We keep losing orders from people who build small indexing tables, dosing pumps and lab handlers. They want a closed-loop geared stepper motor that they can bolt in and trust not to lose steps. Please design one, 10:1, for about 4,000 a year. It should cost us no more than about €90 to make. Without the free cables it has to fit a space 33 mm wide, 40 mm deep and 95 mm long behind the mounting face, and weigh under 300 g with its plugs.

At the output we need 0.45 N m running, 0.65 N m peak and a top speed of 150 rpm. The shaft must take 50 N sideways at its middle and 50 N along its axis. Backlash should stay under 20 arcmin. Feedback is a 1,000-line incremental encoder, and customers want at least 35,000 counts per output turn. The customer's driver runs on 24 V, gives each phase up to 1.0 A, and feeds the encoder 5 V. Keep the windings to 4.5 W at standstill. Rooms go up to 40 °C, and the gearbox end sees dust and splashes. Cables will get tugged.

Customers' plates fix the front: 17 mm pilot 2 mm high, four M3 on a 23 mm circle, and a 6 mm shaft standing out 20 mm with a 15 mm flat, 5.5 mm across. We also want to sell the motor bare, so it needs a standard NEMA 11 face: 28 mm frame, 22 x 2 mm pilot, M2.5 on a 23 mm square, 5 x 10 mm shaft. The driver takes a three-row 15-pin D-sub and a four-pole 3.81 mm terminal plug. We have lathes, mills, grinders, winding benches and gear cutting, where the finest hob is module 0.3. Our regular suppliers cover presswork, extrusions, rubber, castings, sintered parts, plastics, circuit boards, heat treatment and coatings.

## Design

**What the space and the torque ask for**

Without gears, 0.45 N m would call for something like a 42 mm frame, which is too big for a 33 by 40 mm space. The 28 mm frame fits, and 10:1 makes up the torque. At 93 % gear efficiency the motor must give 0.45 / 9.3 = 0.048 N m running and 0.070 N m at the peak. The top speed means 1,500 rpm at the rotor.

The unit hangs from its front face. Shaft loads therefore go straight from the front flange into the customer's plate, and the joint to the motor carries only the motor's own torque and weight and any pull on the cables.

**Ten to one inside a 28 mm barrel**

A single pinion and wheel would put the whole torque on one tooth contact: 70 N mm / 1.05 mm = 67 N, all pushing sideways on the pinion. Three planets share it at about 22 N each, the side forces nearly cancel, and the output stays on the motor's axis. One planetary stage with a fixed ring gives 1 + 63/7 = 10.

The finest hob sets module 0.3. The sun has 7 teeth because 8 would need a 72-tooth ring with a 21.6 mm pitch diameter. That leaves 3.2 mm a side for 2.7 mm screw holes. With 63 teeth, the holes on a 23.7 mm circle keep 0.8 mm of wall on both sides.

Seven teeth would be undercut. Avoiding that takes a profile shift of 1 − 7 × sin²20° / 2 = 0.59 module, so the sun gets +0.7, and planets and ring get −0.7. Seventy teeth in sun and ring don't divide by three, so the planets stand about 118, 123 and 118 degrees apart.

Sun and planets are hobbed from 16MnCr5 and case-hardened. The ring is 42CrMo4, turned, broached and hardened at its teeth. Each planet turns on a bronze bush on a 3 mm pin. At rated torque the pin carries 450 / 3 / 5.25 = 29 N, or 1.9 MPa over 3 x 5 mm.

No gear floats and no flank is ground, which saves money. Centring then has to come from the housings. Flange and adapter are a push fit in 19.4 mm seats of the ring gear, and the bearing seats and planet pin holes lie within 0.02 mm zones.

**A motor that also sells bare**

The bare motor needs a plain 5 mm shaft, so the sun can't be cut on it. The sun can't be bored for it either, as its roots are only 1.77 mm across. It is pressed into a slit steel hub, which a collar clamps on the shaft. The hub runs in its own 8 x 12 bearing. A side hole with a rubber plug lets a key reach the clamp screw.

Three bearings now carry one line of shafts. The tie screws locate nothing. Instead, both end caps have 15.99 mm spigots in the stator's ground 16 mm bore. That also keeps the rotor true in its 0.06 mm air gap. A wave washer preloads the two motor bearings with 7 N.

The stator is 36 sheets of 0.5 mm, with eight poles of five teeth. The rotor has two 50-tooth cups of 15 sheets each, with a neodymium ring between them. Each phase has four coils of 30 turns in 0.25 mm wire. That is about 6 m of wire, or 2.1 ohm.

**Holding the output shaft**

Two sealed 7 x 17 x 5 bearings sit 6 mm apart between centres. With 50 N at mid-shaft, 14.5 mm ahead of the front one, the front bearing takes 50 × 20.5 / 6 = 171 N and the rear one 121 N. Bending is 725 N mm / 33.7 mm³ = 22 MPa in the 7 mm journal, and 500 N mm / 21.2 mm³ = 24 MPa where the 6 mm end starts.

The front bearing's outer ring could stand 2 mm out of the flange and serve as the 17 mm pilot. That would save 4 mm of length, but the journal and its circlip would then take 4 mm of the shaft end and leave a 6 mm coupling only 16 of its 20 mm. So the bearing sits 2 mm behind the face, and a plain stainless ring, bonded into the same bore, stands 2 mm out as the pilot. It ends 0.1 mm short of the bearing, which keeps axial load off the bond. The heads of the four housing screws sit 7 mm deep in the flange, so that 25 mm screws reach the adapter.

Carrier and shaft are one piece of 42CrMo4, so there is no joint between them to slip.

**Where to count**

On the output shaft, 1,000 lines give only 4,000 counts a turn. On the motor shaft they give 1,000 × 4 × 10 = 40,000. The price is that the encoder doesn't see the gear backlash. A glass disc runs through a fork reader. Its board is slotted so that it slides in from the side, with the fork astride the disc.

**Getting the cables out**

Both cables enter a moulded box on the motor's side. A TPU block moulded over the jackets sits behind the box's 2 mm top wall and takes their pull. Inside, both cables end in keyed plugs. Polyester tape keeps the jackets off the stack's cut edges.

**Making 4,000 a year for €90**

- **Caps and encoder cover:** A380 die castings. Milling them from solid would cut most of the metal away. They need 1° of draft outside, 3° inside, and 0.4 mm of stock on the caps' turned faces.
- **Sheets:** 264,000 a year, which pays for progressive dies. Stator bores and rotor tips are ground.
- **Adapter and flange:** turned from 6061-T6. The flange's spigot and both its bearing seats are cut in one chucking.
- **Shafts, input hub, collar, disc hub and pilot ring:** turned from bar. The thrust plate is stamped.
- **Coil formers and cable box:** moulded in PA6 and PA6-GF30.
- **Bought:** bearings, bushes, pins, magnet, code disc, reader, connectors, and the encoder lead with its plug ready moulded.

Mass decides the housing metal. The five aluminium pieces hold well over 10 cm³. In steel they would add more than 50 g and break the 300 g limit.

**Putting it together and taking it apart**

The stator is bonded on a mandrel and wound, the rotor is pressed up, and the caps close over both. Then come disc, encoder board and cover. The output shaft goes into the flange, and once its circlip is on, the pilot ring is bonded in against a stop that sets its 2 mm. From there the gearbox is built shaft down, so that the planets rest on the carrier. It is seated on the motor and the clamp is tightened, which centres it. Only then are the corner screws tightened. Cables, box and label go on last.

For service, four M2 screws free the cable box, and both plugs pull out. The gearbox comes off after the clamp screw and four corner screws.

**Check against the brief**

- **Space:** met. 29.3 of 33 mm wide over the rubber plug, 35.2 of 40 mm deep over the cable box, 86 of 95 mm long.
- **Mass:** met by estimate, 261 g with plugs.
- **Torque:** to be tested. 0.049 × 10 × 0.93 = 0.456 N m running and 0.07 × 10 × 0.93 = 0.651 N m peak, with no reserve. If it falls short, the stack must be longer.
- **150 rpm:** to be tested, and only for light loads. About a tenth of the running torque is left there. Does the buyer need more at that speed? Then the motor has to be worked out anew within 24 V and 1.0 A, as fewer turns alone would cut the running torque, which has no reserve.
- **Shaft loads:** met for strength. The worse bearing takes 171 N, against a static rating of over 500 N. The shaft's 24 MPa, even tripled for the notch, stays far below the 300 MPa that 42CrMo4 bears in fatigue. Axial load passes through the flange's shoulder both ways. Missed in the gears: play in the bearings lets a sideways load tilt the carrier further than the sun's mesh has room for, so that play must go.
- **Backlash:** met at nominal sizes. (0.018 + 0.012) / 2 + 0.007 = 0.022 mm at 5.25 mm is 14.4 of the 20 arcmin. If the sun's press fit slips within its spline, about 3 more are added. The gears' tooth thickness still needs a tolerance, and the spread in production is to be tested.
- **Counts:** met, 40,000 against 35,000.
- **Standstill power:** missed at 1.0 A, met only with a limit on the holding current. Both phases at 1.0 A take 4.2 W cold, but about 5.5 W with copper at 100 °C, which is 1 W too much. The data sheet must therefore set the driver to 0.85 A at standstill: 5.5 × 0.85² = 4.0 W, for 15 % less holding torque. Does the customer's driver allow that?
- **Front face:** met. Pilot 17 x 2 mm, four M3 on 23 mm, flat 15 mm long and 5.5 mm across. The 7 mm journal ends level with the face, so a 6 mm coupling has the full 20 mm.
- **NEMA 11 face, driver plugs and 24 V:** met. 28 mm frame, 22 x 2 mm pilot, M2.5 on a 23 mm square, 5 x 10 mm shaft; 15-pin D-sub and 3.81 mm plug. A phase needs under 3 V at standstill.
- **40 °C room:** missed with the PA6 formers, and the heat is to be tested. I estimate a winding rise of 74 K, close to the 80 K that insulation class B allows, and the PA6 formers sit in that heat. 40 + 74 = 114 °C is too much for plain PA6 over the years, so they must change to a plastic such as PPS.
- **Dust, splashes and cable pull:** to be tested. Only the gearbox has seals, at its output bearings and its key hole. Its housing joints need sealant if they leak, and the buyer must name the pull.
- **€90:** not costed. Cast caps, stamped sheets, unground flanks and the bought lead serve it, but quotes must come before release.

The tightest spot is gear centring. I estimate 0.026 mm of offset against 0.028 mm of room in the sun's mesh, so the first batch must be measured. With 0.005 mm of play in each output bearing, tilt adds 0.0025 + 0.005 × 8.6 / 6 = 0.010 mm at the planets. That makes 0.036 mm, which is too much, so those bearings must lose their play. A spacer thinner than the flange's shoulder would preload them. There is no brake, so a load can turn the output back when power is off. A handler's raised arm could drop on someone, so every lifting axis needs its own power-off brake on the driven side, and the data sheet must demand it.

design.py (build123d, millimetres) builds the pieces and their assembly, and ends with product, the parts list, where each made piece names the folder of its shop programs. Its other words: bodies: what moves as one, the first standing still; joins: how the copies of a body hold; joints: a tree, each at 0 in the pose drawn; flexible: thin and springy; couples: gears, screws, belts and cables; cables: drawn only; order: each copy with the way it comes from, and how far; show: about six seconds of the product at work; planet: wheels on a carrier; in_place: wound, tied or threaded where it sits; carries: the load of its use; yearly: how many are made in a year; spec: the ratings, loads, sizes and flows of such a product; drives: what moves each axis; tools: tool points with their payload; tolerances: datums, sizes and fits that matter, by piece. Part 1 of 2:

FILE: design.py
"""Closed-loop geared stepper motor: a 28 mm hybrid stepper, a 10:1 planetary gearbox and a 1000-line encoder."""

from math import acos, asin, cos, degrees, pi, radians, sin, sqrt, tan

from build123d import *


# The stack, from the floor up
FRAME = 28
FRAME_R = 2.5
COVER_H = 15
REAR_H = 8
STACK_H = 18
FRONT_H = 7
ADAPTER_H = 12
RING_H = 15
FLANGE_H = 11
Z_REAR = COVER_H
Z_STACK = Z_REAR + REAR_H
Z_FRONT = Z_STACK + STACK_H
Z_ADAPTER = Z_FRONT + FRONT_H
Z_RING = Z_ADAPTER + ADAPTER_H
Z_FLANGE = Z_RING + RING_H
Z_FACE = Z_FLANGE + FLANGE_H

# Fits, edges and draft
SPIGOT_PLAY = 0.03
RING_SPIGOT_PLAY = 0.005  # flange and adapter are a push fit in the ring gear, H6/js6
CAP_SPIGOT_PLAY = 0.01  # the caps are a push fit in the stator's bore, H6/js6, which lines up the rotor's bearings
SLIP = 0.01  # off a ground shaft that a hub or collar slides on
BEARING_PRESS = 0.005
ROTOR_PRESS, PIN_PRESS = 0.025, 0.02  # twice the tolerance of the reamed holes
SPRING_PIN_PRESS, SPRING_PIN_PLAY = 0.04, 0.1  # in the hole that holds the pin, and in the one that it clocks
COAXIAL = 0.02  # the zone that a bearing seat and its piece's registers share
GLUE_LINE = 0.05
LEAD_IN = 0.3
EDGE = 0.15
OUTER_DRAFT = 1
INNER_DRAFT = 3
CAST_STOCK = 0.4
CAST_R, MOULD_R = 0.8, 0.5
M2, M25, M3 = 2, 2.5, 3
PITCH = {M2: 0.4, M25: 0.45, M3: 0.5}
M2_CLEAR, M25_CLEAR = 2.4, 2.7

# Ball bearings: bore, outside, width, outside of the inner ring
MOTOR_BEARING = (5, 13, 4, 7.6)  # 695
INPUT_BEARING = (8, 12, 3.5, 9.2)  # MR128
OUTPUT_BEARING = (7, 17, 5, 10)  # 697
SEAL_D, SEAL_T, SEAL_SINK = 14.6, 0.5, 0.2

# Stator
SHEET_T = 0.5
STATOR_SHEETS = round(STACK_H / SHEET_T)
STATOR_CORNER = 1.5
STATOR_BORE = 16
POLES, POLE_TEETH = 8, 5
POLE_W = 2.2
SHOE_W, SHOE_BACK = 4.8, 8.8
YOKE = 12.1  # from the axis to the back of the slots
GROOVE_W, GROOVE_DEPTH = 0.55, 0.4  # between the teeth of stator and rotor
TIE_SQUARE = 23  # NEMA 11
POLE_ANGLES = [k * 360 / POLES for k in range(POLES)]

# Formers, coils and junction board
FORMER_WALL, FORMER_R = 0.7, 0.5  # the wire is drawn over this radius
FORMER_PLAY = 0.05
WINDING_GAP = 1.3  # between the guards of two poles, for a 0.9 mm winding needle
FORMER_RIM_H = 3
SLEEVE_L, SLEEVE_DRAFT = STACK_H / 2 - 0.1, 0.5
TAB_W, TAB_H, TAB_NOTCH_W, TAB_PLAY, ROUTER_R = 2, 0.8, 2.6, 0.1, 0.5
COIL_BUILD = 1.4  # 30 turns of 0.25 mm wire in five layers of six
JUNCTION_AF, JUNCTION_BORE, JUNCTION_T, JUNCTION_TONGUE_W = 23.8, 17.6, 0.8, 8
PAD_LINE, COIL_PAD, LEAD_PITCH = 10.75, 3.7, 1.5  # solder pads: from the axis, beside a pole, between the socket's pins
COIL_HOLE, LEAD_HOLE = 0.5, 0.7
Z_JUNCTION = Z_STACK - FORMER_RIM_H - JUNCTION_T

# Keyed crimp connectors: width, length and height of the socket, of the plug's nose, and the length of its grip
MOTOR_SOCKET, MOTOR_NOSE, MOTOR_GRIP_L = (7.5, 6, 3.7), (6.5, 3.5, 2.6), 1.1  # JST ZH
LEAD_SOCKET, LEAD_NOSE, LEAD_GRIP_L = (8, 4.25, 2.9), (7, 3, 1.9), 2  # JST SH
MOTOR_MOUTH, LEAD_MOUTH, CORE_PITCH = PAD_LINE + 4.5, 13, 1  # both grips stand out into the cable box
NOSE_PRESS, NOSE_RIB_W, NOSE_RIB_H, CROPPED_PIN = 0.02, 0.2, 0.5, 0.4
Z_MOTOR_SOCKET = Z_JUNCTION - MOTOR_SOCKET[2] / 2

# Rotor
AIR_GAP = 0.06
ROTOR_D = STATOR_BORE - 2 * AIR_GAP
ROTOR_TEETH, CUP_SHEETS = 50, 15
MAGNET_D, MAGNET_BORE, MAGNET_T = 14, 5.1, 1
SPACER_D, SPACER_BORE, SPACER_L = 7, 5.1, 1.5
MOTOR_SHAFT_D, FRONT_STUB, REAR_STUB = 5, 10, 12.5
SHAFT_COLLAR_D = 6.5  # stops the rear cup on one side and the rear bearing on the other
DISC_SEAT_D = 4  # its shoulder sets the height of the code disc
WAVE_D, WAVE_BORE, WAVE_T, WAVE_FREE, WAVE_ROOM = 12.7, 10.3, 0.15, 0.9, 0.6  # 7 N of preload
PRELOAD_SHIM = (10, 12.9, 0.3)  # picked, from none to 0.7 thick, by the front bearing's height over the stack
ROTOR_L = 2 * CUP_SHEETS * SHEET_T + MAGNET_T
Z_ROTOR = Z_STACK + (STACK_H - ROTOR_L) / 2
Z_MAGNET = Z_ROTOR + CUP_SHEETS * SHEET_T
Z_REAR_BEARING = Z_ROTOR - SPACER_L - MOTOR_BEARING[2]
Z_FRONT_BEARING = Z_ROTOR + ROTOR_L + SPACER_L
Z_MOTOR_SHAFT = Z_REAR - REAR_STUB
MOTOR_SHAFT_L = Z_ADAPTER + FRONT_STUB - Z_MOTOR_SHAFT
ROTOR_SEAT = (Z_ROTOR - Z_MOTOR_SHAFT, Z_ROTOR + ROTOR_L - Z_MOTOR_SHAFT)
MOTOR_JOURNALS = (Z_REAR_BEARING - Z_MOTOR_SHAFT, Z_FRONT_BEARING + MOTOR_BEARING[2] - Z_MOTOR_SHAFT)

# End caps
CAP_FLOOR = 2
COIL_ROOM_AF, COIL_ROOM_R = 25, 2
CAP_RIM = (FRAME + COIL_ROOM_AF) / 4  # from the axis to the middle of the face that seats on the stack
CAP_BOSS_D, CAP_SPIGOT_L = 16.6, 0.6
CAP_SPIGOT_D = STATOR_BORE - CAP_SPIGOT_PLAY
CAP_HOLE_D = 8.5
PILOT_D, PILOT_H = 22, 2  # NEMA 11
NOTCH_R, NOTCH_H = 2.8, 2
LEAD_NOTCH_W, LEAD_NOTCH_Y = 10, 9
REAR_POCKET_Z = Z_REAR_BEARING - Z_REAR
Z_WAVE = Z_FRONT_BEARING + MOTOR_BEARING[2] + WAVE_ROOM
FRONT_POCKET_Z = Z_WAVE + PRELOAD_SHIM[2] - Z_FRONT
LIP_D, LIP_BORE, LIP_H = 24.9, 22.5, 1  # centres the encoder cover
POST_D, POST_H, POST_CIRCLE, POST_ANGLE = 4.4, 1.5, 19.6, 135  # carry the encoder board
BOARD_PILOT_D, BOARD_PILOT_H, BOARD_BOSS_D, SHAFT_HOLE_D = 8, 2.8, 9.2, 5.6  # the pilot centres the encoder board on the shaft

# Encoder and its cover
COVER_R = 3
COVER_BORE, COVER_FLOOR = 25.2, 1.5
COVER_NOTCH_R = 3.5
WINDOW_Z = 8.5
BOARD_D, BOARD_T, BOARD_HOLE = 24.4, 1, 2.3
BOARD_TONGUE_W, BOARD_TONGUE_Y = 9.9, 13.9
Z_BOARD = Z_REAR - POST_H
Z_PARTS = Z_BOARD - BOARD_T  # the board's parts hang below this
Z_LEAD_SOCKET = Z_PARTS - LEAD_SOCKET[2] / 2
DISC_D, DISC_BORE, DISC_T, Z_DISC = 14, 7, 0.5, 8.3
DISC_HUB_D, DISC_HUB_L, DISC_SPIGOT_L = 9, 5, 1
DISC_SEAT_L = Z_DISC + DISC_SPIGOT_L - Z_MOTOR_SHAFT
SET_SCREW_L = 2.5
READER_IN, READER_OUT, READER_W, READER_H, READER_GAP = 5, 11.2, 8, 6, 1.5
READER_PIN_X, READER_PITCH, READER_HOLE = 10, 2, 0.8
READER_PEGS, PEG_D, PEG_HOLE = ((6, 3), (8, -3)), 0.97, 1  # locate the reader on the board

# Cable box and label
SEAT_W, SEAT_Y = 20, FRAME / 2 + 0.1  # milled pads under the box
BOX_W, BOX_H, BOX_DEPTH, Z_BOX = 22, 24, 7, 1
BOX_BEVEL, BOX_CORNER = 1.2, 1.8
BOX_WALL, BOX_LID, BOX_CHANNEL_W, BOX_BAY_H = 1.5, 1.5, 9.8, 7.5
BOX_TOP_WALL = Z_BOX + BOX_H - Z_STACK  # its inside is level with the end of the stack
BOX_SCREW_SPAN, BOX_SCREW_Z = 15.5, (5, 19)
BOX_SINK_D, BOX_SINK = 4.3, 2
BOX_THREAD_L = 6.5  # through the wall of cap and cover
CABLE_D, CABLE_PITCH = 5.8, 6
CABLE_PINCH, CORE_D, SIGNAL_CORE_D = 0.2, 0.9, 0.7
STRIP_W, STRIP_H, STRIP_T, STRIP_FOLD = 9, 17.5, 0.15, 1.5  # tape between the jackets and the stack's cut edges
CABLE_Y = -(FRAME + CABLE_D - CABLE_PINCH) / 2 - STRIP_T
ANCHOR_D, ANCHOR_L, ANCHOR_PLAY = 7.1, 2.5, 0.05  # the block that is moulded over both jackets
ANCHOR_EARS_W, ANCHOR_EARS_L, ANCHOR_EARS_H, ANCHOR_SQUEEZE = 18.6, 2, 4.4, 0.4
ANCHOR_RISE = -CABLE_Y - SEAT_Y
Z_JACKET = Z_STACK - ANCHOR_L
LABEL_W, LABEL_H, LABEL_T, Z_LABEL = 15.5, 26, 0.1, 30.7

# Planetary stage: 1 + 63 / 7 = 10
MODULE = 0.3
PRESSURE_ANGLE, SHIFT = 20, 0.7  # the shift frees the sun of undercut and keeps the contact off its base circle
SUN_TEETH, PLANET_TEETH, PLANETS = 7, 28, 3
RING_TEETH = SUN_TEETH + 2 * PLANET_TEETH
RATIO = 1 + RING_TEETH / SUN_TEETH
SUN_BACKLASH, RING_BACKLASH = 0.018, 0.012  # in each mesh; with the bushes' play, under 15 arcmin at the output
ORBIT = MODULE * (SUN_TEETH + PLANET_TEETH) / 2
SUN_D = 2.94  # topped, to leave a land of 0.4 module on its teeth
SUN_ROOT_D = MODULE * (SUN_TEETH - 2.5 + 2 * SHIFT)
PLANET_D = MODULE * (PLANET_TEETH + 2 - 2 * SHIFT)
RING_TIP_D, RING_TEETH_Z = 18.3, (4.4, 10)
RING_BORE = 19.4  # at each end, for the spigots of flange and adapter
PLANET_W, PIN_D, PIN_L = 5, 3, 8
PLANET_BORE, BUSH_PRESS, BUSH_PLAY = 5, 0.015, 0.007  # the bush is pressed in on a mandrel that sizes its bore
THRUST_T, THRUST_D, END_PLAY = 0.3, 6, 0.1
THRUST_PLATE_D, THRUST_PLATE_BORE = 19.2, 4
SPLINE_D, SPLINE_BORE, SPLINE_L = 2.5, 2, 5  # the sun's own teeth, ground down
SPLINE_PRESS, SPLINE_PLAY = 0.02, 0.01  # tight on the ground tips, which centre the sun, and free on the flanks
MESH_STEP = 360 / (SUN_TEETH + RING_TEETH)  # a planet meshes with both sun and ring at each such step
PLANET_ANGLES = [round(k * 360 / PLANETS / MESH_STEP) * MESH_STEP for k in range(PLANETS)]  # steps 0, 23 and 47

# Adapter and input coupling
PLATE_W, PLATE_T, PLATE_DIAGONAL = 28.2, 3, 38
PILOT_RECESS, COUPLING_ROOM_D, COUPLING_ROOM_H = 2.3, 19, 9.8
INPUT_SHOULDER_D, INPUT_SEAT_Z, ADAPTER_SPIGOT_L = 11, 10.6, 4
BORE_GROOVE_D, BORE_GROOVE_W, BORE_CLIP_W, BORE_CLIP_T = 12.4, 1.1, 1.3, 1  # snap ring SB 12
ACCESS_Y, ACCESS_Z = 5.5, 7
ACCESS_D, ACCESS_END = 4.5, 4.5
BUNG_D, BUNG_T, BUNG_DOME = 8, 1.3, 0.4
BUNG_STEM_L, BUNG_SQUEEZE, BUNG_HOLLOW = 4.3, 0.7, 3.2
HUB_D, HUB_SHOULDER_D, HUB_SLIT, HUB_SLIT_L = 7, 9, 0.8, 5.8
HUB_LAND, HUB_NECK_D = 3, 6.6  # the collar presses only on the free ends of the jaws, which bend in the neck behind
HUB_LAND_BAND = [0, 0.009]  # leaves the collar little play to close
COLLAR_D, COLLAR_W, COLLAR_SLIT, Z_COLLAR = 17.5, 6, 1, 51.5
CLAMP_SEAT, CLAMP_SINK_D, CLAMP_SCREW_L = 2.5, 4.7, 8
COLLAR_PIN_D, COLLAR_PIN_L = 1.5, 6  # keeps the loose collar on the hub, slit over slit
HUB_PIN_HOLE = 2  # wide enough that the hub's jaws close on the shaft and never on the pin
Z_INPUT_BEARING = Z_ADAPTER + INPUT_SEAT_Z
HUB_SEAT_Z = Z_INPUT_BEARING - Z_COLLAR
HUB_L = HUB_SEAT_Z + SPLINE_L
HUB_BORE_L = Z_ADAPTER + FRONT_STUB + 0.3 - Z_COLLAR
Z_THRUST_PLATE = Z_RING + ADAPTER_SPIGOT_L
Z_PLANET = Z_THRUST_PLATE + THRUST_T + END_PLAY
Z_SUN = Z_COLLAR + HUB_L - SPLINE_L
SUN_L = Z_PLANET + PLANET_W - Z_SUN

# Front flange and output
HOUSING_WALL = 0.8
HOUSING_CIRCLE = FRAME - 2 * HOUSING_WALL - M25_CLEAR
HOUSING_ANGLE, HEAD_SLOT_W, HEAD_SLOT_H = 67.5, 4.8, 7  # so deep that 25 mm screws reach the adapter
HOUSING_SCREW_L, HOUSING_THREAD_L, HOUSING_DRILL_L = 25, 6.8, 8
HOUSING_PIN_D, HOUSING_PIN_L, HOUSING_PIN_SINK = 2, 6, 3.5  # clock flange and adapter to the ring gear
MOUNT_CIRCLE, MOUNT_ANGLE = 23, 45
FLANGE_EDGE = 0.4
FLANGE_SPIGOT_L, FLANGE_SHOULDER_D = 2, 15
OUTPUT_PILOT_H, OUTPUT_SINK = 2, 2  # the pilot ring stands out of the face, and the front bearing lies behind it
PILOT_RING_L = OUTPUT_PILOT_H + OUTPUT_SINK - 0.1  # ends short of the bearing, so that no axial load reaches its bond
PILOT_RING_BAND = [-0.011, 0]  # h6
OUTPUT_D, OUTPUT_L, FLAT_L, FLAT_AF, FLAT_ANGLE = 6, 20, 15, 5.5, 247
SUN_ANGLE = RATIO * FLAT_ANGLE
SHIM_D, SHIM_T = 10, 0.2  # picked to take up the end play
SHAFT_GROOVE_D, SHAFT_GROOVE_W, SHAFT_CLIP_T, CLIP_ANGLE = 6.7, 0.9, 0.8, 152  # DIN 471, 7 mm
CARRIER_D, CARRIER_T, CARRIER_SHOULDER_D = 17.5, 2.8, 9
Z_CARRIER = Z_PLANET + PLANET_W + END_PLAY + THRUST_T
Z_OUTPUT_BEARINGS = (Z_FLANGE - FLANGE_SPIGOT_L, Z_FACE - OUTPUT_SINK - OUTPUT_BEARING[2])
OUTPUT_SPACER_T = Z_OUTPUT_BEARINGS[1] - Z_OUTPUT_BEARINGS[0] - OUTPUT_BEARING[2]
SHOULDER_PLAY = 0.05  # the flange's shoulder is thinner than the spacer, so that the balls are never pinched
FLANGE_SHOULDER = (OUTPUT_BEARING[2] - FLANGE_SPIGOT_L + SHOULDER_PLAY, Z_OUTPUT_BEARINGS[1] - Z_FLANGE)
Z_CIRCLIP = Z_FACE - OUTPUT_SINK + SHIM_T
JOURNAL = (Z_OUTPUT_BEARINGS[0] - Z_CARRIER, Z_FACE - Z_CARRIER)
GROOVE_TOP = Z_CIRCLIP + SHAFT_CLIP_T - Z_CARRIER
CARRIER_L = Z_FACE + OUTPUT_L - Z_CARRIER

# Screw lengths
TIE_SCREW_L, COVER_SCREW_L, ADAPTER_SCREW_L, BOX_SCREW_L, BOARD_SCREW_L = 27, 42, 6, 8, 4

# Encoder plug: D-sub shell size E, 15 pins in three rows (IEC 60807-3), 4-40 screws
DSUB_W, DSUB_H, DSUB_T, DSUB_SCREWS, DSUB_HOLE = 30.8, 12.5, 0.8, 25, 3.1
SHELL_W, SHELL_H, SHELL_L, SHELL_T, SHELL_R, SHELL_SLOPE = 18.2, 9, 6, 0.4, 2.6, 10
DIMPLE_R, DIMPLE_L, DIMPLE_DEPTH, DIMPLE_PITCH = 1.6, 0.8, 0.3, 3.8
CONTACT_D, CONTACT_L, CONTACT_PITCH, CONTACT_ROWS = 0.76, 5.2, 2.29, 1.98
HOOD_W, HOOD_H, HOOD_RIM_L = 33.5, 15, 4
GRIP_W, GRIP_H, GRIP_L = 21.5, 14.8, 26.5
EAR_D, EAR_L = 7.2, 20.5
RELIEF_D, RELIEF_END_D, RELIEF_END, RELIEF_GROOVE_Y, RELIEF_PITCH = 12.5, 11.5, 38.5, 32.4, 2.9
PANEL_W, RIDGE_Y, RIDGE_PITCH = 8.6, 19.2, 2.2
KNOB_D, KNOB_L, KNOB_FLUTES, JACK_THREAD_D, JACK_PROUD = 6, 16.5, 16, 2.8, 5
JACK_SHANK_D, JACK_THREAD_L, SHELL_BACK = 2.2, 6, 5
PLUG_AT, PLUG_YAW, PLUG_PITCH, PLUG_ROLL = (6, -56, 10.1), -62, 16, 12.5

# Phase plug: four-pole terminal block, 3.81 mm pitch
TERMINAL_PITCH, TERMINAL_L, TERMINAL_H, TERMINAL_ENTRY_Z = 3.81, 15.5, 11, 3.5
TERMINAL_AT, TERMINAL_YAW, TAIL_L = (-56, -91, 0), -40, 13


def polar(radius, angle):
    return radius * cos(radians(angle)), radius * sin(radians(angle))


TIES = [(sx * TIE_SQUARE / 2, sy * TIE_SQUARE / 2) for sx, sy in ((1, 1), (-1, 1), (-1, -1), (1, -1))]
SHORT_TIES, LONG_TIES = TIES[0::2], TIES[1::2]
POSTS = [polar(POST_CIRCLE / 2, POST_ANGLE + turn) for turn in (0, 180)]
HOUSING_SCREWS = [polar(HOUSING_CIRCLE / 2, HOUSING_ANGLE + 90 * k) for k in range(4)]
HOUSING_PIN = (HOUSING_CIRCLE / 2, 0)
MOUNTS = [polar(MOUNT_CIRCLE / 2, MOUNT_ANGLE + 90 * k) for k in range(4)]
PIN_HOLES = [polar(ORBIT, angle) for angle in PLANET_ANGLES]
PINS = [polar(ORBIT, FLAT_ANGLE + angle) for angle in PLANET_ANGLES]
BOX_SCREWS = [(side * BOX_SCREW_SPAN / 2, z - Z_BOX) for z in BOX_SCREW_Z for side in (-1, 1)]
LEAD_PADS = [((k - 1.5) * LEAD_PITCH, -PAD_LINE) for k in range(4)]


# Sketches that several pieces share


def half_section(*corners):
    """Half the section of a round piece, from (diameter, z) corners; a third number chamfers that corner."""
    with BuildSketch(Plane.XZ) as half:
        Polygon(*[(d / 2, z) for d, z, *_ in corners], align=None)
        for d, z, *size in corners:
            if size:
                chamfer(half.vertices().sort_by_distance((d / 2, z))[0], size[0])
    return half.sketch


def disc(diameter, z, centre=(0, 0)):
    with BuildSketch(Plane.XY.offset(z)) as outline:
        with Locations(centre):
            Circle(diameter / 2)
    return outline.sketch


def lead_notch(z):
    """The way out for a socket, through the wall under the cable box."""
    with BuildSketch(Plane.XY.offset(z)) as outline:
        with Locations((0, -LEAD_NOTCH_Y)):
            Rectangle(LEAD_NOTCH_W, FRAME / 4, align=(Align.CENTER, Align.MAX))
    return outline.sketch


def drafted(sketch, amount, angle):
    """The sketch extruded along z, narrowing by the draft angle as it goes."""
    with BuildPart() as body:
        extrude(sketch, amount)
        draft(body.faces().filter_by(Plane.XY, reverse=True), Plane.XY.offset(sketch.vertices()[0].Z), angle if amount > 0 else -angle)
    return body.part


def octagon(across_flats, z=0, corner=0):
    with BuildSketch(Plane.XY.offset(z)) as outline:
        RegularPolygon(across_flats / 2, POLES, major_radius=False, rotation=180 / POLES)
        if corner:
            fillet(outline.vertices(), corner)
    return outline.sketch


def frame_outline(z, corner, seat=False):
    """The motor's square, with the cast pad for the cable box if there is one."""
    with BuildSketch(Plane.XY.offset(z)) as outline:
        RectangleRounded(FRAME, FRAME, corner)
        if seat:
            Rectangle(SEAT_W, SEAT_Y + CAST_STOCK + 0.1, align=(Align.CENTER, Align.MAX))
    return outline.sketch


def corner_notch(x, y, radius):
    """Room for the head of a corner screw, open to both sides."""
    outward = 1 + radius / abs(x)
    with BuildSketch() as notch:
        with Locations((x * outward, y * outward)):
            RectangleRounded(4 * radius, 4 * radius, radius)
    return notch.sketch


def gear_outline(teeth, shift, root_d, tip_d, thinner, arcs=1):
    """Involute spur teeth, the first one on +x, with so many arcs to a flank; below the base circle the flanks are radial."""
    angle = radians(PRESSURE_ANGLE)
    base = MODULE * teeth / 2 * cos(angle)
    root, tip = root_d / 2, tip_d / 2
    start = max(base, root)

    def flank(radius, side, middle):
        roll = acos(base / max(radius, start))
        half = (pi / 2 + 2 * shift * tan(angle) - thinner / MODULE) / teeth + tan(angle) - angle - tan(roll) + roll
        return polar(radius, middle + side * degrees(half))

    radii = [start + (tip - start) * (k / (2 * arcs)) ** 1.2 for k in range(2 * arcs + 1)]
    with BuildSketch() as outline:
        with BuildLine():
            for k in range(teeth):
                here, ahead = k * 360 / teeth, (k + 1) * 360 / teeth
                ThreePointArc(flank(tip, -1, here), polar(tip, here), flank(tip, 1, here))
                ThreePointArc(flank(root, 1, here), polar(root, (here + ahead) / 2), flank(root, -1, ahead))
                for side in (-1, 1):
                    for first in range(0, 2 * arcs, 2):
                        ThreePointArc(*[flank(radius, side, here) for radius in radii[first:first + 3]])
                    if root < start:
                        Line(flank(root, side, here), flank(start, side, here))
        make_face()
    return outline.sketch


def ring_teeth():
    """The toothed opening of the ring gear, which has a tooth on +x."""
    return gear_outline(RING_TEETH, -SHIFT, RING_TIP_D, MODULE * (RING_TEETH + 2.5 - 2 * SHIFT), SUN_BACKLASH - RING_BACKLASH).rotate(Axis.Z, 180)


def hub_spline():
    """The splined hole that takes the sun."""
    return gear_outline(SUN_TEETH, SHIFT, SPLINE_BORE, SPLINE_D, -SPLINE_PLAY, arcs=2).rotate(Axis.Z, SUN_ANGLE)


def d_outline(inset, y):
    """The D of the plug's shell."""
    with BuildSketch(Plane.XZ.offset(-y)) as outline:
        Trapezoid(SHELL_W - 2 * inset, SHELL_H - 2 * inset, 90 - SHELL_SLOPE, rotation=180)
        fillet(outline.vertices(), SHELL_R - inset)
    return outline.sketch


UP = (Align.CENTER, Align.CENTER, Align.MIN)
DOWN = (Align.CENTER, Align.CENTER, Align.MAX)
OUTWARD = (Align.MIN, Align.CENTER)
SEAT_PLANE = Plane.XZ.offset(SEAT_Y)
COLLAR_PIN_PLANE = Plane((0, 0, COLLAR_W / 2), x_dir=(1, 0, 0), z_dir=(0, 1, 0))


# Motor


def make_stator_sheet():
    pitch = 360 / ROTOR_TEETH
    shoe_half = POLE_TEETH * pitch / 2 - degrees(asin(GROOVE_W / STATOR_BORE))
    tip_x, tip_y = polar(STATOR_BORE / 2 - 1, shoe_half)
    with BuildSketch() as pole:
        Polygon((tip_x, -tip_y), (SHOE_BACK, -SHOE_W / 2), (SHOE_BACK, SHOE_W / 2), (tip_x, tip_y), align=None)
        Rectangle(YOKE + 1, POLE_W, align=OUTWARD)
        Circle(STATOR_BORE / 2, mode=Mode.SUBTRACT)
        with PolarLocations(STATOR_BORE / 2, POLE_TEETH - 1, -pitch * (POLE_TEETH - 2) / 2, pitch * (POLE_TEETH - 1)):
            SlotOverall(2 * GROOVE_DEPTH, GROOVE_W, mode=Mode.SUBTRACT)
    with BuildPart() as sheet:
        with BuildSketch() as outline:
            Rectangle(FRAME, FRAME)
            chamfer(outline.vertices(), STATOR_CORNER)
            fillet(outline.vertices(), STATOR_CORNER)
            add(octagon(2 * YOKE), mode=Mode.SUBTRACT)
            with PolarLocations(0, POLES):
                add(pole.sketch)
            with Locations(*TIES):
                Circle(M25_CLEAR / 2, mode=Mode.SUBTRACT)
        extrude(amount=SHEET_T)
    return sheet.part


def make_rotor_sheet():
    with BuildPart() as sheet:
        with BuildSketch():
            Circle(ROTOR_D / 2)
            Circle(MOTOR_SHAFT_D / 2, mode=Mode.SUBTRACT)
            with PolarLocations(ROTOR_D / 2, ROTOR_TEETH, 180 / ROTOR_TEETH):
                SlotOverall(2 * GROOVE_DEPTH, GROOVE_W, mode=Mode.SUBTRACT)
        extrude(amount=SHEET_T)
    return sheet.part


def former_guards():
    """The flanges that keep the coils off the rotor: a ring that is open only where the winding needle passes."""
    with BuildSketch() as guards:
        add(octagon(2 * (SHOE_BACK + FORMER_PLAY + FORMER_WALL)))
        add(octagon(2 * (SHOE_BACK + FORMER_PLAY)), mode=Mode.SUBTRACT)
        with PolarLocations(0, POLES, 180 / POLES):
            Rectangle(YOKE, WINDING_GAP, align=OUTWARD, mode=Mode.SUBTRACT)
    return guards.sketch


def former_outline(lining):
    """The former across the stator: rim, poles and guards; with lining, only what lies in the slots."""
    skin = FORMER_PLAY + FORMER_WALL
    with BuildSketch() as outline:
        add(octagon(2 * (YOKE - FORMER_PLAY)))
        add(octagon(2 * (YOKE - skin)), mode=Mode.SUBTRACT)
        add(former_guards())
        with PolarLocations(SHOE_BACK + FORMER_PLAY, POLES):
            Rectangle(YOKE - SHOE_BACK - FORMER_WALL, POLE_W + 2 * skin, align=OUTWARD)
        if lining:
            with PolarLocations(SHOE_BACK, POLES):
                Rectangle(YOKE - SHOE_BACK, POLE_W + 2 * FORMER_PLAY, align=OUTWARD, mode=Mode.SUBTRACT)
    return outline.sketch


def make_coil_former():
    """Lies on the end of the stack at z = 0, with a sleeve down into each slot."""
    with BuildPart() as former:
        extrude(former_outline(False), FORMER_WALL)
        for sleeve in former_outline(True).faces():
            add(drafted(sleeve, -SLEEVE_L, SLEEVE_DRAFT))
        with BuildSketch():
            add(octagon(2 * (YOKE - FORMER_PLAY)))
            add(octagon(2 * (YOKE - FORMER_PLAY - FORMER_WALL)), mode=Mode.SUBTRACT)
            add(former_guards())
        extrude(amount=FORMER_RIM_H)
        bridges = former.edges().filter_by(Plane.XY).filter_by_position(Axis.Z, FORMER_WALL - 0.01, FORMER_WALL + 0.01)
        fillet(bridges.group_by(SortBy.LENGTH)[0], FORMER_R)
        with BuildSketch(Plane.XY.offset(FORMER_RIM_H)):  # tabs clock the junction board
            with PolarLocations(YOKE - FORMER_PLAY - FORMER_WALL, 2):
                Rectangle(FORMER_WALL, TAB_W, align=OUTWARD)
        extrude(amount=TAB_H)
    return former.part


def make_coil():
    """Wound round the pole on +x, about the middle of the stack."""
    skin = FORMER_PLAY + FORMER_WALL
    wide, high = POLE_W + 2 * skin, STACK_H + 2 * FORMER_WALL
    with BuildPart() as coil:
        with BuildSketch(Plane.YZ.offset(SHOE_BACK + skin)):
            RectangleRounded(wide + 2 * COIL_BUILD, high + 2 * COIL_BUILD, COIL_BUILD + FORMER_R)
            RectangleRounded(wide, high, FORMER_R, mode=Mode.SUBTRACT)
        extrude(amount=YOKE - SHOE_BACK - 2 * skin)
    return coil.part


def junction_outline():
    """Its tongue carries the motor's socket out through the rear cap."""
    with BuildSketch() as outline:
        add(octagon(JUNCTION_AF))
        Rectangle(JUNCTION_TONGUE_W, FRAME / 2, align=(Align.CENTER, Align.MAX))
        fillet(outline.vertices(), ROUTER_R)
        Circle(JUNCTION_BORE / 2, mode=Mode.SUBTRACT)
        with PolarLocations(YOKE - FORMER_WALL - TAB_PLAY, 2):
            RectangleRounded(TAB_W, TAB_NOTCH_W, ROUTER_R, align=OUTWARD, mode=Mode.SUBTRACT)
    return outline.sketch


def make_junction_board():
    with BuildPart() as board:
        extrude(junction_outline(), JUNCTION_T)
        with PolarLocations(PAD_LINE, POLES), Locations((0, -COIL_PAD), (0, COIL_PAD)):
            Hole(COIL_HOLE / 2)
        with Locations(*LEAD_PADS):
            Hole(LEAD_HOLE / 2)
    return board.part


def make_motor_shaft():
    plain, seat = MOTOR_SHAFT_D - SLIP, DISC_SEAT_D - SLIP
    with BuildPart() as shaft:
        revolve(half_section((0, 0), (seat, 0, LEAD_IN), (seat, DISC_SEAT_L), (plain, DISC_SEAT_L), (plain, MOTOR_SHAFT_L, LEAD_IN), (0, MOTOR_SHAFT_L)), Axis.Z)
        for (start, end), press in ((MOTOR_JOURNALS, BEARING_PRESS), (ROTOR_SEAT, ROTOR_PRESS)):
            with Locations((0, 0, start)):
                Cylinder((MOTOR_SHAFT_D + press) / 2, end - start, align=UP)
        with Locations((0, 0, ROTOR_SEAT[0])):
            Cylinder(SHAFT_COLLAR_D / 2, SPACER_L, align=DOWN)
    return shaft.part


def coil_room(z, depth):
    """The cored ring between a cap's wall and its bearing boss, from the open face at z."""
    with BuildPart() as room:
        add(drafted(octagon(COIL_ROOM_AF, z, COIL_ROOM_R), depth, INNER_DRAFT))
        add(drafted(disc(CAP_BOSS_D, z), depth, -INNER_DRAFT), mode=Mode.SUBTRACT)
        fillet(room.edges().group_by(Axis.Z)[-1 if depth > 0 else 0], CAST_R)
    return room.part


def rear_cap_casting():
    face = REAR_H + CAST_STOCK
    with BuildPart() as cap:
        add(drafted(frame_outline(face, FRAME_R, seat=True), -face, OUTER_DRAFT))
        add(coil_room(face, CAP_FLOOR - face), mode=Mode.SUBTRACT)
        add(drafted(disc(CAP_BOSS_D, face), CAP_SPIGOT_L, INNER_DRAFT))
        pocket = disc(MOTOR_BEARING[1] - 2 * CAST_STOCK, face + CAP_SPIGOT_L)
        add(drafted(pocket, REAR_POCKET_Z - REAR_H - CAP_SPIGOT_L, INNER_DRAFT), mode=Mode.SUBTRACT)
        add(drafted(disc(LIP_D, 0), -LIP_H, INNER_DRAFT))
        add(drafted(disc(LIP_BORE, 0), -LIP_H, -INNER_DRAFT), mode=Mode.SUBTRACT)
        for post in POSTS:
            add(drafted(disc(POST_D, 0, post), -POST_H - CAST_STOCK, INNER_DRAFT))
        add(drafted(disc(BOARD_BOSS_D, 0), -BOARD_PILOT_H - CAST_STOCK, INNER_DRAFT))
        fillet(cap.edges(Select.LAST).filter_by(GeomType.CIRCLE).sort_by(SortBy.RADIUS)[-1], CAST_R)
        add(drafted(disc(SHAFT_HOLE_D, -BOARD_PILOT_H - CAST_STOCK), face, -INNER_DRAFT), mode=Mode.SUBTRACT)
        add(drafted(disc(CAP_HOLE_D, CAP_FLOOR), face, -INNER_DRAFT), mode=Mode.SUBTRACT)
        add(drafted(lead_notch(-LIP_H), face + LIP_H, -INNER_DRAFT), mode=Mode.SUBTRACT)
        for screw in TIES:
            add(drafted(corner_notch(*screw, NOTCH_R), NOTCH_H, INNER_DRAFT), mode=Mode.SUBTRACT)
    return cap.part


def make_rear_cap():
    top, pocket, pilot = REAR_H + CAP_SPIGOT_L, MOTOR_BEARING[1], BOARD_PILOT_D - SPIGOT_PLAY
    with BuildPart() as cap:
        add(rear_cap_casting())
        turned = half_section((0, -BOARD_PILOT_H), (pilot, -BOARD_PILOT_H, LEAD_IN), (pilot, -POST_H), (2 * FRAME, -POST_H), (2 * FRAME, REAR_H),
                              (CAP_SPIGOT_D, REAR_H), (CAP_SPIGOT_D, top, EDGE), (pocket, top, LEAD_IN), (pocket, REAR_POCKET_Z), (0, REAR_POCKET_Z))
        revolve(turned, Axis.Z, mode=Mode.INTERSECT)
        split(bisect_by=SEAT_PLANE, keep=Keep.BOTTOM)
        with Locations(*TIES):
            Hole(M25_CLEAR / 2)
        with Locations(*POSTS):
            Cylinder(M2 / 2, 2 * (CAP_FLOOR + 1), mode=Mode.SUBTRACT)
        with BuildSketch(SEAT_PLANE):
            with Locations((0, BOX_SCREW_Z[1] - Z_REAR)), GridLocations(BOX_SCREW_SPAN, 0, 2, 1):
                Circle(M2 / 2)
        extrude(amount=-BOX_THREAD_L, mode=Mode.SUBTRACT)
    return cap.part


def front_cap_casting():
    face, top = -CAST_STOCK, FRONT_H + CAST_STOCK
    with BuildPart() as cap:
        add(drafted(frame_outline(face, FRAME_R), top - face, OUTER_DRAFT))
        add(drafted(disc(PILOT_D + 2 * CAST_STOCK, top), PILOT_H, INNER_DRAFT))
        fillet(cap.edges(Select.LAST).filter_by(GeomType.CIRCLE).sort_by(SortBy.RADIUS)[-1], CAST_R)
        add(coil_room(face, FRONT_H - CAP_FLOOR - face), mode=Mode.SUBTRACT)
        add(drafted(disc(CAP_BOSS_D, face), -CAP_SPIGOT_L, INNER_DRAFT))
        pocket = disc(MOTOR_BEARING[1] - 2 * CAST_STOCK, face - CAP_SPIGOT_L)
        add(drafted(pocket, FRONT_POCKET_Z + CAP_SPIGOT_L, INNER_DRAFT), mode=Mode.SUBTRACT)
        add(drafted(disc(CAP_HOLE_D, top + PILOT_H), -top, -INNER_DRAFT), mode=Mode.SUBTRACT)
    return cap.part


def make_front_cap():
    pocket, pilot, top = MOTOR_BEARING[1], PILOT_D - SPIGOT_PLAY, FRONT_H + PILOT_H
    with BuildPart() as cap:
        add(front_cap_casting())
        turned = half_section((0, FRONT_POCKET_Z), (pocket, FRONT_POCKET_Z), (pocket, -CAP_SPIGOT_L, LEAD_IN), (CAP_SPIGOT_D, -CAP_SPIGOT_L, EDGE),
                              (CAP_SPIGOT_D, 0), (2 * FRAME, 0), (2 * FRAME, FRONT_H), (pilot, FRONT_H), (pilot, top, LEAD_IN), (0, top))
        revolve(turned, Axis.Z, mode=Mode.INTERSECT)
        with Locations(*TIES):
            Hole(M25 / 2)
    return cap.part


# Encoder


def encoder_cover_casting():
    with BuildPart() as cover:
        add(drafted(frame_outline(COVER_H, COVER_R, seat=True), -COVER_H, OUTER_DRAFT))
        add(drafted(disc(COVER_BORE, COVER_H), COVER_FLOOR - COVER_H, INNER_DRAFT), mode=Mode.SUBTRACT)
        fillet(cover.edges().filter_by_position(Axis.Z, COVER_FLOOR - 0.1, COVER_FLOOR + 0.1), CAST_R)
        add(drafted(lead_notch(WINDOW_Z), COVER_H, -INNER_DRAFT), mode=Mode.SUBTRACT)
        for screw in LONG_TIES:
            add(drafted(corner_notch(*screw, COVER_NOTCH_R), NOTCH_H, INNER_DRAFT), mode=Mode.SUBTRACT)
    return cover.part


def make_encoder_cover():
    with BuildPart() as cover:
        add(encoder_cover_casting())
        split(bisect_by=SEAT_PLANE, keep=Keep.BOTTOM)
        with Locations(*LONG_TIES):
            Hole(M25_CLEAR / 2)
        with BuildSketch(SEAT_PLANE):
            with Locations((0, BOX_SCREW_Z[0])), GridLocations(BOX_SCREW_SPAN, 0, 2, 1):
                Circle(M2 / 2)
        extrude(amount=-BOX_THREAD_L, mode=Mode.SUBTRACT)
    return cover.part


def encoder_board_outline():
    """The board slides in, with its reader astride the disc, until the end of its slot seats on the rear cap's pilot."""
    with BuildSketch() as outline:
        Circle(BOARD_D / 2)
        Rectangle(BOARD_TONGUE_W, BOARD_TONGUE_Y, align=(Align.CENTER, Align.MIN))
        with Locations((-BOARD_D / 2, 0)):
            SlotCenterToCenter(BOARD_D, BOARD_PILOT_D, mode=Mode.SUBTRACT)
        mouth = outline.vertices().group_by(Axis.X)[0]
        fillet(mouth + outline.vertices().filter_by_position(Axis.Y, BOARD_PILOT_D, BOARD_D), ROUTER_R)
    return outline.sketch


def make_encoder_board():
    """It is fitted parts down, turned over about x."""
    with BuildPart() as board:
        extrude(encoder_board_outline(), BOARD_T)
        with Locations(*[(x, -y) for x, y in POSTS]):
            Hole(BOARD_HOLE / 2)
        with Locations((READER_PIN_X, 0)), GridLocations(0, READER_PITCH, 1, 4):
            Hole(READER_HOLE / 2)
        with Locations(*[(x, -y) for x, y in READER_PEGS]):
            Hole(PEG_HOLE / 2)
    return board.part


def make_reader():
    """A fork with its lamp in one jaw and its detector in the other; it hangs from z = 0."""
    with BuildPart() as reader:
        with BuildSketch():
            with Locations((READER_IN, 0)):
                RectangleRounded(READER_OUT - READER_IN, READER_W, 0.8, align=OUTWARD)
        extrude(amount=-READER_H)
        with Locations((0, 0, Z_DISC + DISC_T / 2 - Z_PARTS)):
            Box(DISC_D + 1, READER_W, READER_GAP, mode=Mode.SUBTRACT)
        with Locations((READER_PIN_X, 0)), GridLocations(0, READER_PITCH, 1, 4):
            Cylinder(0.3, BOARD_T + CROPPED_PIN, align=UP)
        with Locations(*READER_PEGS):
            Cylinder(PEG_D / 2, BOARD_T, align=UP)
        chamfer(reader.edges(Select.LAST).group_by(Axis.Z)[-1], EDGE)
    return reader.part


def make_disc_hub():
    spigot, top = DISC_BORE - GLUE_LINE, DISC_HUB_L + DISC_SPIGOT_L
    with BuildPart() as hub:
        revolve(half_section((DISC_SEAT_D, 0, EDGE), (DISC_HUB_D, 0, LEAD_IN), (DISC_HUB_D, DISC_HUB_L), (spigot, DISC_HUB_L),
                             (spigot, top, LEAD_IN), (DISC_SEAT_D, top, LEAD_IN)), Axis.Z)
        with BuildSketch(Plane.YZ):
            with Locations((0, DISC_HUB_L / 2)):
                Circle(M2 / 2)
        extrude(amount=-DISC_HUB_D, mode=Mode.SUBTRACT)
    return hub.part


# Connectors and cable box


def nose_outline(nose, press):
    """The ribs on its sides key a plug."""
    wide, _, high = nose
    with BuildSketch(Plane.XZ) as outline:
        Rectangle(wide + press, high + press)
        Rectangle(wide + 2 * NOSE_RIB_W, NOSE_RIB_H, align=(Align.CENTER, Align.MIN))
    return outline.sketch


def make_socket(size, nose):
    """Its mouth is at y = 0 and faces -y."""
    with BuildPart() as socket:
        Box(*size, align=(Align.CENTER, Align.MIN, Align.CENTER))
        extrude(nose_outline(nose, 0), -nose[1], mode=Mode.SUBTRACT)
    return socket.part


def make_motor_socket():
    with BuildPart() as socket:
        add(make_socket(MOTOR_SOCKET, MOTOR_NOSE))
        with Locations(*[(x, y + MOTOR_MOUTH, MOTOR_SOCKET[2] / 2) for x, y in LEAD_PADS]):
            Cylinder(0.25, JUNCTION_T + CROPPED_PIN, align=UP)
    return socket.part


def make_crimp_plug(size, nose, grip, poles, pitch):
    wide, _, high = size
    with BuildPart() as plug:
        extrude(nose_outline(nose, NOSE_PRESS), -nose[1])
        with BuildSketch(Plane.XZ):
            Rectangle(wide, high - 0.4)
            with GridLocations(pitch, 0, poles, 1):
                Rectangle(0.75 * pitch, pitch, mode=Mode.SUBTRACT)
        extrude(amount=grip)
    return plug.part


def anchor_plan(long, play=0):
    """A rectangle behind y = 0, where the anchor bears on the box's top wall and on the stack."""
    with BuildSketch() as plan:
        with Locations((0, -long / 2)):
            RectangleRounded(ANCHOR_EARS_W + 2 * play, long + 2 * play, MOULD_R)
    return plan.sketch


def make_cable_anchor():
    """Moulded over both jackets and fused with them. It takes their pull and shuts the box's mouth. The cables' axes lie in z = 0."""
    with BuildPart() as anchor:
        for way in (-1, 1):
            add(drafted(anchor_plan(ANCHOR_L), way * ANCHOR_D, OUTER_DRAFT))
        with BuildSketch(Plane.XZ):
            SlotCenterToCenter(CABLE_PITCH, ANCHOR_D)
        extrude(amount=2 * ANCHOR_L, both=True, mode=Mode.INTERSECT)
        for height in (-ANCHOR_RISE, ANCHOR_EARS_H - ANCHOR_RISE):
            add(drafted(anchor_plan(ANCHOR_EARS_L), height, OUTER_DRAFT))
        with Locations(Plane.XZ.offset(ANCHOR_L)), GridLocations(CABLE_PITCH, 0, 2, 1):
            Hole(CABLE_D / 2)
    return anchor.part


def cable_saddles(diameter, middle, ridge):
    """Two round seats over the cables, with draft on their flanks; each ends toward the other at the angle of the ridge."""
    flank, crown, end = [(CABLE_PITCH / 2 + x, middle + y) for x, y in (polar(diameter / 2, angle) for angle in (INNER_DRAFT, ridge / 2, ridge))]
    with BuildSketch(Plane.XZ.offset(-BOX_H)) as saddles:
        with BuildLine():
            Line((0, end[1]), end)
            ThreePointArc(end, crown, flank)
            Polyline(flank, (flank[0] + flank[1] * tan(radians(INNER_DRAFT)), 0), (0, 0))
            mirror(about=Plane.YZ)
        make_face()
    return saddles.sketch


def anchor_pocket():
    """The anchor's room behind the box's top wall; its ears are squeezed against the rear cap."""
    with BuildPart() as pocket:
        with Locations((0, BOX_H - BOX_TOP_WALL)):
            add(drafted(anchor_plan(ANCHOR_L, ANCHOR_PLAY), BOX_DEPTH, OUTER_DRAFT))
        extrude(cable_saddles(ANCHOR_D - ANCHOR_SQUEEZE, ANCHOR_RISE, 90), BOX_H, dir=(0, -1, 0), mode=Mode.INTERSECT)
        with Locations((0, BOX_H - BOX_TOP_WALL)):
            add(drafted(anchor_plan(ANCHOR_EARS_L, ANCHOR_PLAY), ANCHOR_EARS_H - ANCHOR_SQUEEZE, OUTER_DRAFT))
    return pocket.part


def cable_box_outside():
    with BuildSketch() as outline:
        Rectangle(BOX_W, BOX_H, align=(Align.CENTER, Align.MIN))
        chamfer(outline.vertices().group_by(Axis.Y)[0], BOX_CORNER)
    with BuildPart() as box:
        add(drafted(outline.sketch, BOX_DEPTH, OUTER_DRAFT))
        chamfer(box.edges().group_by(Axis.Z)[-1], BOX_BEVEL)
        for screw in BOX_SCREWS:
            add(drafted(disc(BOX_SINK_D, BOX_DEPTH - BOX_SINK, screw), BOX_DEPTH, -OUTER_DRAFT), mode=Mode.SUBTRACT)
    return box.part


def make_cable_box():
    """Its open side lies on z = 0, and the cables leave along +y."""
    with BuildSketch() as room:
        with Locations((0, BOX_WALL)):
            Rectangle(BOX_CHANNEL_W, BOX_H - BOX_WALL - BOX_TOP_WALL - ANCHOR_L / 2, align=(Align.CENTER, Align.MIN))
        with Locations((0, sum(BOX_SCREW_Z) / 2 - Z_BOX)):
            Rectangle(BOX_W - 2 * BOX_WALL, BOX_BAY_H)
        fillet(room.vertices(), CAST_R)
    with BuildPart() as box:
        add(cable_box_outside())
        add(drafted(room.sketch, BOX_DEPTH - BOX_LID, OUTER_DRAFT), mode=Mode.SUBTRACT)
        fillet(box.edges(Select.LAST).filter_by_position(Axis.Z, BOX_DEPTH - BOX_LID - 0.1, BOX_DEPTH - BOX_LID + 0.1), MOULD_R)
        add(anchor_pocket(), mode=Mode.SUBTRACT)
        extrude(cable_saddles(CABLE_D, ANCHOR_RISE - CABLE_PINCH / 2, 150), BOX_TOP_WALL + ANCHOR_L / 2, dir=(0, -1, 0), mode=Mode.SUBTRACT)
        for screw in BOX_SCREWS:
            add(drafted(disc(M2_CLEAR, BOX_DEPTH - BOX_SINK, screw), -BOX_DEPTH, -SLEEVE_DRAFT), mode=Mode.SUBTRACT)
    return box.part


# Gearbox


def make_adapter():
    spigot, top, seat = RING_BORE - RING_SPIGOT_PLAY, ADAPTER_H + ADAPTER_SPIGOT_L, INPUT_BEARING[1]
    with BuildPart() as adapter:
        revolve(half_section((PILOT_D, 0, LEAD_IN), (PLATE_DIAGONAL, 0), (PLATE_DIAGONAL, PLATE_T), (FRAME, PLATE_T), (FRAME, ADAPTER_H, EDGE),
                             (spigot, ADAPTER_H), (spigot, top, LEAD_IN), (seat, top, LEAD_IN), (seat, INPUT_SEAT_Z),
                             (INPUT_SHOULDER_D, INPUT_SEAT_Z), (INPUT_SHOULDER_D, COUPLING_ROOM_H), (COUPLING_ROOM_D, COUPLING_ROOM_H),
                             (COUPLING_ROOM_D, PILOT_RECESS), (PILOT_D, PILOT_RECESS)), Axis.Z)
        Box(PLATE_W, PLATE_W, top, align=UP, mode=Mode.INTERSECT)
        with Locations(*TIES):
            Hole(M25_CLEAR / 2)
        with Locations((0, 0, INPUT_SEAT_Z + INPUT_BEARING[2])):
            Cylinder(BORE_GROOVE_D / 2, BORE_GROOVE_W, align=UP, mode=Mode.SUBTRACT)
        with BuildSketch(Plane.YZ.offset(-ACCESS_END)):  # key hole, in line with the clamp screw
            with Locations((-ACCESS_Y, ACCESS_Z)):
                Circle(ACCESS_D / 2)
        extrude(amount=-FRAME / 2, mode=Mode.SUBTRACT)
        with Locations(*[(x, y, ADAPTER_H) for x, y in HOUSING_SCREWS]):
            Cylinder(M25 / 2, HOUSING_THREAD_L, align=DOWN, mode=Mode.SUBTRACT)
            Cylinder((M25 - PITCH[M25]) / 2, HOUSING_DRILL_L, align=DOWN, mode=Mode.SUBTRACT)
        with Locations((*HOUSING_PIN, ADAPTER_H)):
            Cylinder(HOUSING_PIN_D / 2, HOUSING_PIN_SINK, align=DOWN, mode=Mode.SUBTRACT)
    return adapter.part


def make_access_plug():
    with BuildPart() as plug:
        with BuildSketch(Plane.XZ) as head:
            with BuildLine():
                rim = Polyline((0, BUNG_T), (0, 0), (BUNG_D / 2, 0), (BUNG_D / 2, BUNG_T - BUNG_DOME))
                TangentArc(rim @ 0, rim @ 1, tangent=(1, 0))
            make_face()
            fillet(head.vertices().sort_by_distance((BUNG_D / 2, BUNG_T))[0], MOULD_R)
        revolve(axis=Axis.Z)
        Cylinder((ACCESS_D + BUNG_SQUEEZE) / 2, BUNG_STEM_L, align=DOWN)
        chamfer(plug.edges().sort_by(Axis.Z)[0], MOULD_R)
        Cylinder(BUNG_HOLLOW / 2, BUNG_STEM_L, align=DOWN, mode=Mode.SUBTRACT)
    return plug.part

def make_input_hub():
    sleeve, seat = HUB_D - SLIP, INPUT_BEARING[0] + BEARING_PRESS
    with BuildPart() as hub:
        revolve(half_section((MOTOR_SHAFT_D, 0, LEAD_IN), (sleeve, 0, LEAD_IN), (sleeve, HUB_LAND), (HUB_NECK_D, HUB_LAND), (HUB_NECK_D, COLLAR_W),
                             (HUB_SHOULDER_D, COLLAR_W), (HUB_SHOULDER_D, HUB_SEAT_Z), (seat, HUB_SEAT_Z), (seat, HUB_L, LEAD_IN),
                             (SPLINE_BORE, HUB_L, LEAD_IN), (SPLINE_BORE, HUB_BORE_L), (MOTOR_SHAFT_D, HUB_BORE_L)), Axis.Z)
        extrude(hub_spline(), HUB_L, mode=Mode.SUBTRACT)
        Box(HUB_SLIT, HUB_D, HUB_SLIT_L, align=UP, mode=Mode.SUBTRACT)
        with Locations(COLLAR_PIN_PLANE):
            Cylinder(HUB_PIN_HOLE / 2, HUB_D, align=UP, mode=Mode.SUBTRACT)
    return hub.part


def make_clamp_collar():
    with BuildPart() as collar:
        revolve(half_section((HUB_D, 0, LEAD_IN), (COLLAR_D, 0, LEAD_IN), (COLLAR_D, COLLAR_W, LEAD_IN), (HUB_D, COLLAR_W, LEAD_IN)), Axis.Z)
        Box(COLLAR_SLIT, COLLAR_D, COLLAR_W, align=(Align.CENTER, Align.MAX, Align.MIN), mode=Mode.SUBTRACT)
        for d, start, way in ((M25, 0, 1), (M25_CLEAR, 0, -1), (CLAMP_SINK_D, -CLAMP_SEAT, -1)):
            with BuildSketch(Plane.YZ.offset(start)):
                with Locations((-ACCESS_Y, COLLAR_W / 2)):
                    Circle(d / 2)
            extrude(amount=way * COLLAR_D, mode=Mode.SUBTRACT)
        with Locations(COLLAR_PIN_PLANE):
            Cylinder(COLLAR_PIN_D / 2, COLLAR_D, align=UP, mode=Mode.SUBTRACT)
    return collar.part


def make_sun_gear():
    """Toothed from end to end at full thickness; the step down to the spline seats on the hub, and the chamfer leads it between the planets."""
    spline, nose = SPLINE_D + SPLINE_PRESS, SUN_D - 2 * LEAD_IN
    with BuildPart() as sun:
        extrude(gear_outline(SUN_TEETH, SHIFT, SUN_ROOT_D, SUN_D, 0, arcs=3), SUN_L)
        revolve(half_section((0, 0), (spline, 0, LEAD_IN), (spline, SPLINE_L), (nose + 2, SPLINE_L), (nose + 2, SUN_L, 1), (0, SUN_L)), Axis.Z, mode=Mode.INTERSECT)
    return sun.part


def make_planet_gear():
    """Its teeth give the sun's backlash, and are chamfered at both ends."""
    face = PLANET_D - 2 * LEAD_IN
    with BuildPart() as planet:
        extrude(gear_outline(PLANET_TEETH, -SHIFT, PLANET_D - 4.5 * MODULE, PLANET_D, SUN_BACKLASH), PLANET_W)
        revolve(half_section((PLANET_BORE, 0, LEAD_IN), (face + 2, 0, 1), (face + 2, PLANET_W, 1), (PLANET_BORE, PLANET_W, LEAD_IN)), Axis.Z, mode=Mode.INTERSECT)
    return planet.part


def make_ring_gear():
    low, high = RING_TEETH_Z
    blank = RING_TIP_D - 2 * LEAD_IN
    with BuildPart() as ring:
        revolve(half_section((RING_BORE, 0, LEAD_IN), (FRAME, 0, EDGE), (FRAME, RING_H, EDGE), (RING_BORE, RING_H, LEAD_IN),
                             (RING_BORE, high), (blank, high, 2 * LEAD_IN), (blank, low), (RING_BORE, low)), Axis.Z)
        with Locations(*HOUSING_SCREWS):
            Hole(M25_CLEAR / 2)
        with Locations(HOUSING_PIN):
            Hole((HOUSING_PIN_D + SPRING_PIN_PLAY) / 2)
        extrude(ring_teeth(), RING_H, mode=Mode.SUBTRACT)
    return ring.part


def make_thrust_plate():
    return make_washer(THRUST_PLATE_BORE, THRUST_PLATE_D, THRUST_T)


def make_output_shaft():
    """One piece with the planet carrier."""
    journal, pin_hole = OUTPUT_BEARING[0] + BEARING_PRESS, PIN_D - PIN_PRESS
    with BuildPart() as shaft:
        revolve(half_section((0, 0), (CARRIER_D, 0, LEAD_IN), (CARRIER_D, CARRIER_T, LEAD_IN), (CARRIER_SHOULDER_D, CARRIER_T),
                             (CARRIER_SHOULDER_D, JOURNAL[0]), (journal, JOURNAL[0]), (journal, JOURNAL[1], LEAD_IN), (OUTPUT_D, JOURNAL[1]),
                             (OUTPUT_D, CARRIER_L, LEAD_IN), (0, CARRIER_L)), Axis.Z)
        with Locations((0, 0, JOURNAL[0]), (0, 0, GROOVE_TOP - SHAFT_GROOVE_W)):  # grinding relief and circlip groove
            add(make_washer(SHAFT_GROOVE_D, CARRIER_D, SHAFT_GROOVE_W), mode=Mode.SUBTRACT)
        with Locations((FLAT_AF, 0, CARRIER_L)):
            Box(OUTPUT_D, OUTPUT_D, FLAT_L, align=DOWN, mode=Mode.SUBTRACT)
        with Locations(Plane.XY.rotated((180, 0, 0))), Locations(*PIN_HOLES):
            CounterSinkHole(pin_hole / 2, pin_hole / 2 + EDGE, JOURNAL[0], 90)
    return shaft.part


def make_front_flange():
    spigot, seat = RING_BORE - RING_SPIGOT_PLAY, OUTPUT_BEARING[1]
    with BuildPart() as flange:
        revolve(half_section((seat, -FLANGE_SPIGOT_L, LEAD_IN), (spigot, -FLANGE_SPIGOT_L, LEAD_IN), (spigot, 0), (FRAME, 0, EDGE),
                             (FRAME, FLANGE_H, FLANGE_EDGE), (seat, FLANGE_H, LEAD_IN), (seat, FLANGE_SHOULDER[1]),
                             (FLANGE_SHOULDER_D, FLANGE_SHOULDER[1]), (FLANGE_SHOULDER_D, FLANGE_SHOULDER[0]), (seat, FLANGE_SHOULDER[0])), Axis.Z)
        with BuildSketch(Plane.XY.offset(FLANGE_H)):
            with PolarLocations(FRAME / 2, 4, HOUSING_ANGLE):
                SlotCenterToCenter(FRAME - HOUSING_CIRCLE, HEAD_SLOT_W)
        extrude(amount=-HEAD_SLOT_H, mode=Mode.SUBTRACT)
        with Locations(*HOUSING_SCREWS):
            Hole(M25_CLEAR / 2)
        with Locations(*MOUNTS):
            Hole(M3 / 2)
        with Locations(HOUSING_PIN):
            Cylinder(HOUSING_PIN_D / 2, HOUSING_PIN_SINK, align=UP, mode=Mode.SUBTRACT)
    return flange.part


def make_pilot_ring():
    """Bonded into the flange's front bore; it centres the unit in the customer's plate."""
    bore, outside = FLANGE_SHOULDER_D, OUTPUT_BEARING[1]
    with BuildPart() as ring:
        revolve(half_section((bore, 0), (outside, 0, LEAD_IN), (outside, PILOT_RING_L, LEAD_IN), (bore, PILOT_RING_L)), Axis.Z)
    return ring.part


# Standard parts


def make_washer(bore, outside, thickness):
    with BuildPart() as washer:
        Cylinder(outside / 2, thickness, align=UP)
        Hole(bore / 2)
    return washer.part


def ball_track(bearing, play=0):
    bore, outside, width, _ = bearing
    with BuildPart() as track:
        with Locations((0, 0, width / 2)):
            Torus((bore + outside) / 4, (outside - bore) / 7 + play)
    return track.part


def make_inner_ring(bearing):
    bore, _, width, land = bearing
    with BuildPart() as ring:
        Cylinder(land / 2, width, align=UP)
        Hole(bore / 2)
        add(ball_track(bearing, 0.02), mode=Mode.SUBTRACT)
    return ring.part


def make_outer_ring(bearing, sealed=False):
    _, outside, width, land = bearing
    with BuildPart() as ring:
        Cylinder(outside / 2, width, align=UP)
        chamfer(ring.edges().filter_by(GeomType.CIRCLE), LEAD_IN if sealed else 0.2)
        Hole(land / 2 + 0.05)
        add(ball_track(bearing))
        if sealed:
            with Locations((0, 0, 0), (0, 0, width)):
                Cylinder(SEAL_D / 2, 2 * (SEAL_SINK + SEAL_T), mode=Mode.SUBTRACT)
    return ring.part


def make_wave_washer():
    rise = (WAVE_ROOM + 0.08 - WAVE_T) / 2
    rims = [Spline(*[(*polar(d / 2, a), rise * (1 - cos(radians(3 * a)))) for a in range(0, 360, 15)], periodic=True) for d in (WAVE_BORE, WAVE_D)]
    with BuildPart() as washer:
        extrude(Face.make_surface_from_curves(rims[0].edge(), rims[1].edge()), WAVE_T, dir=(0, 0, 1))
    return washer.part
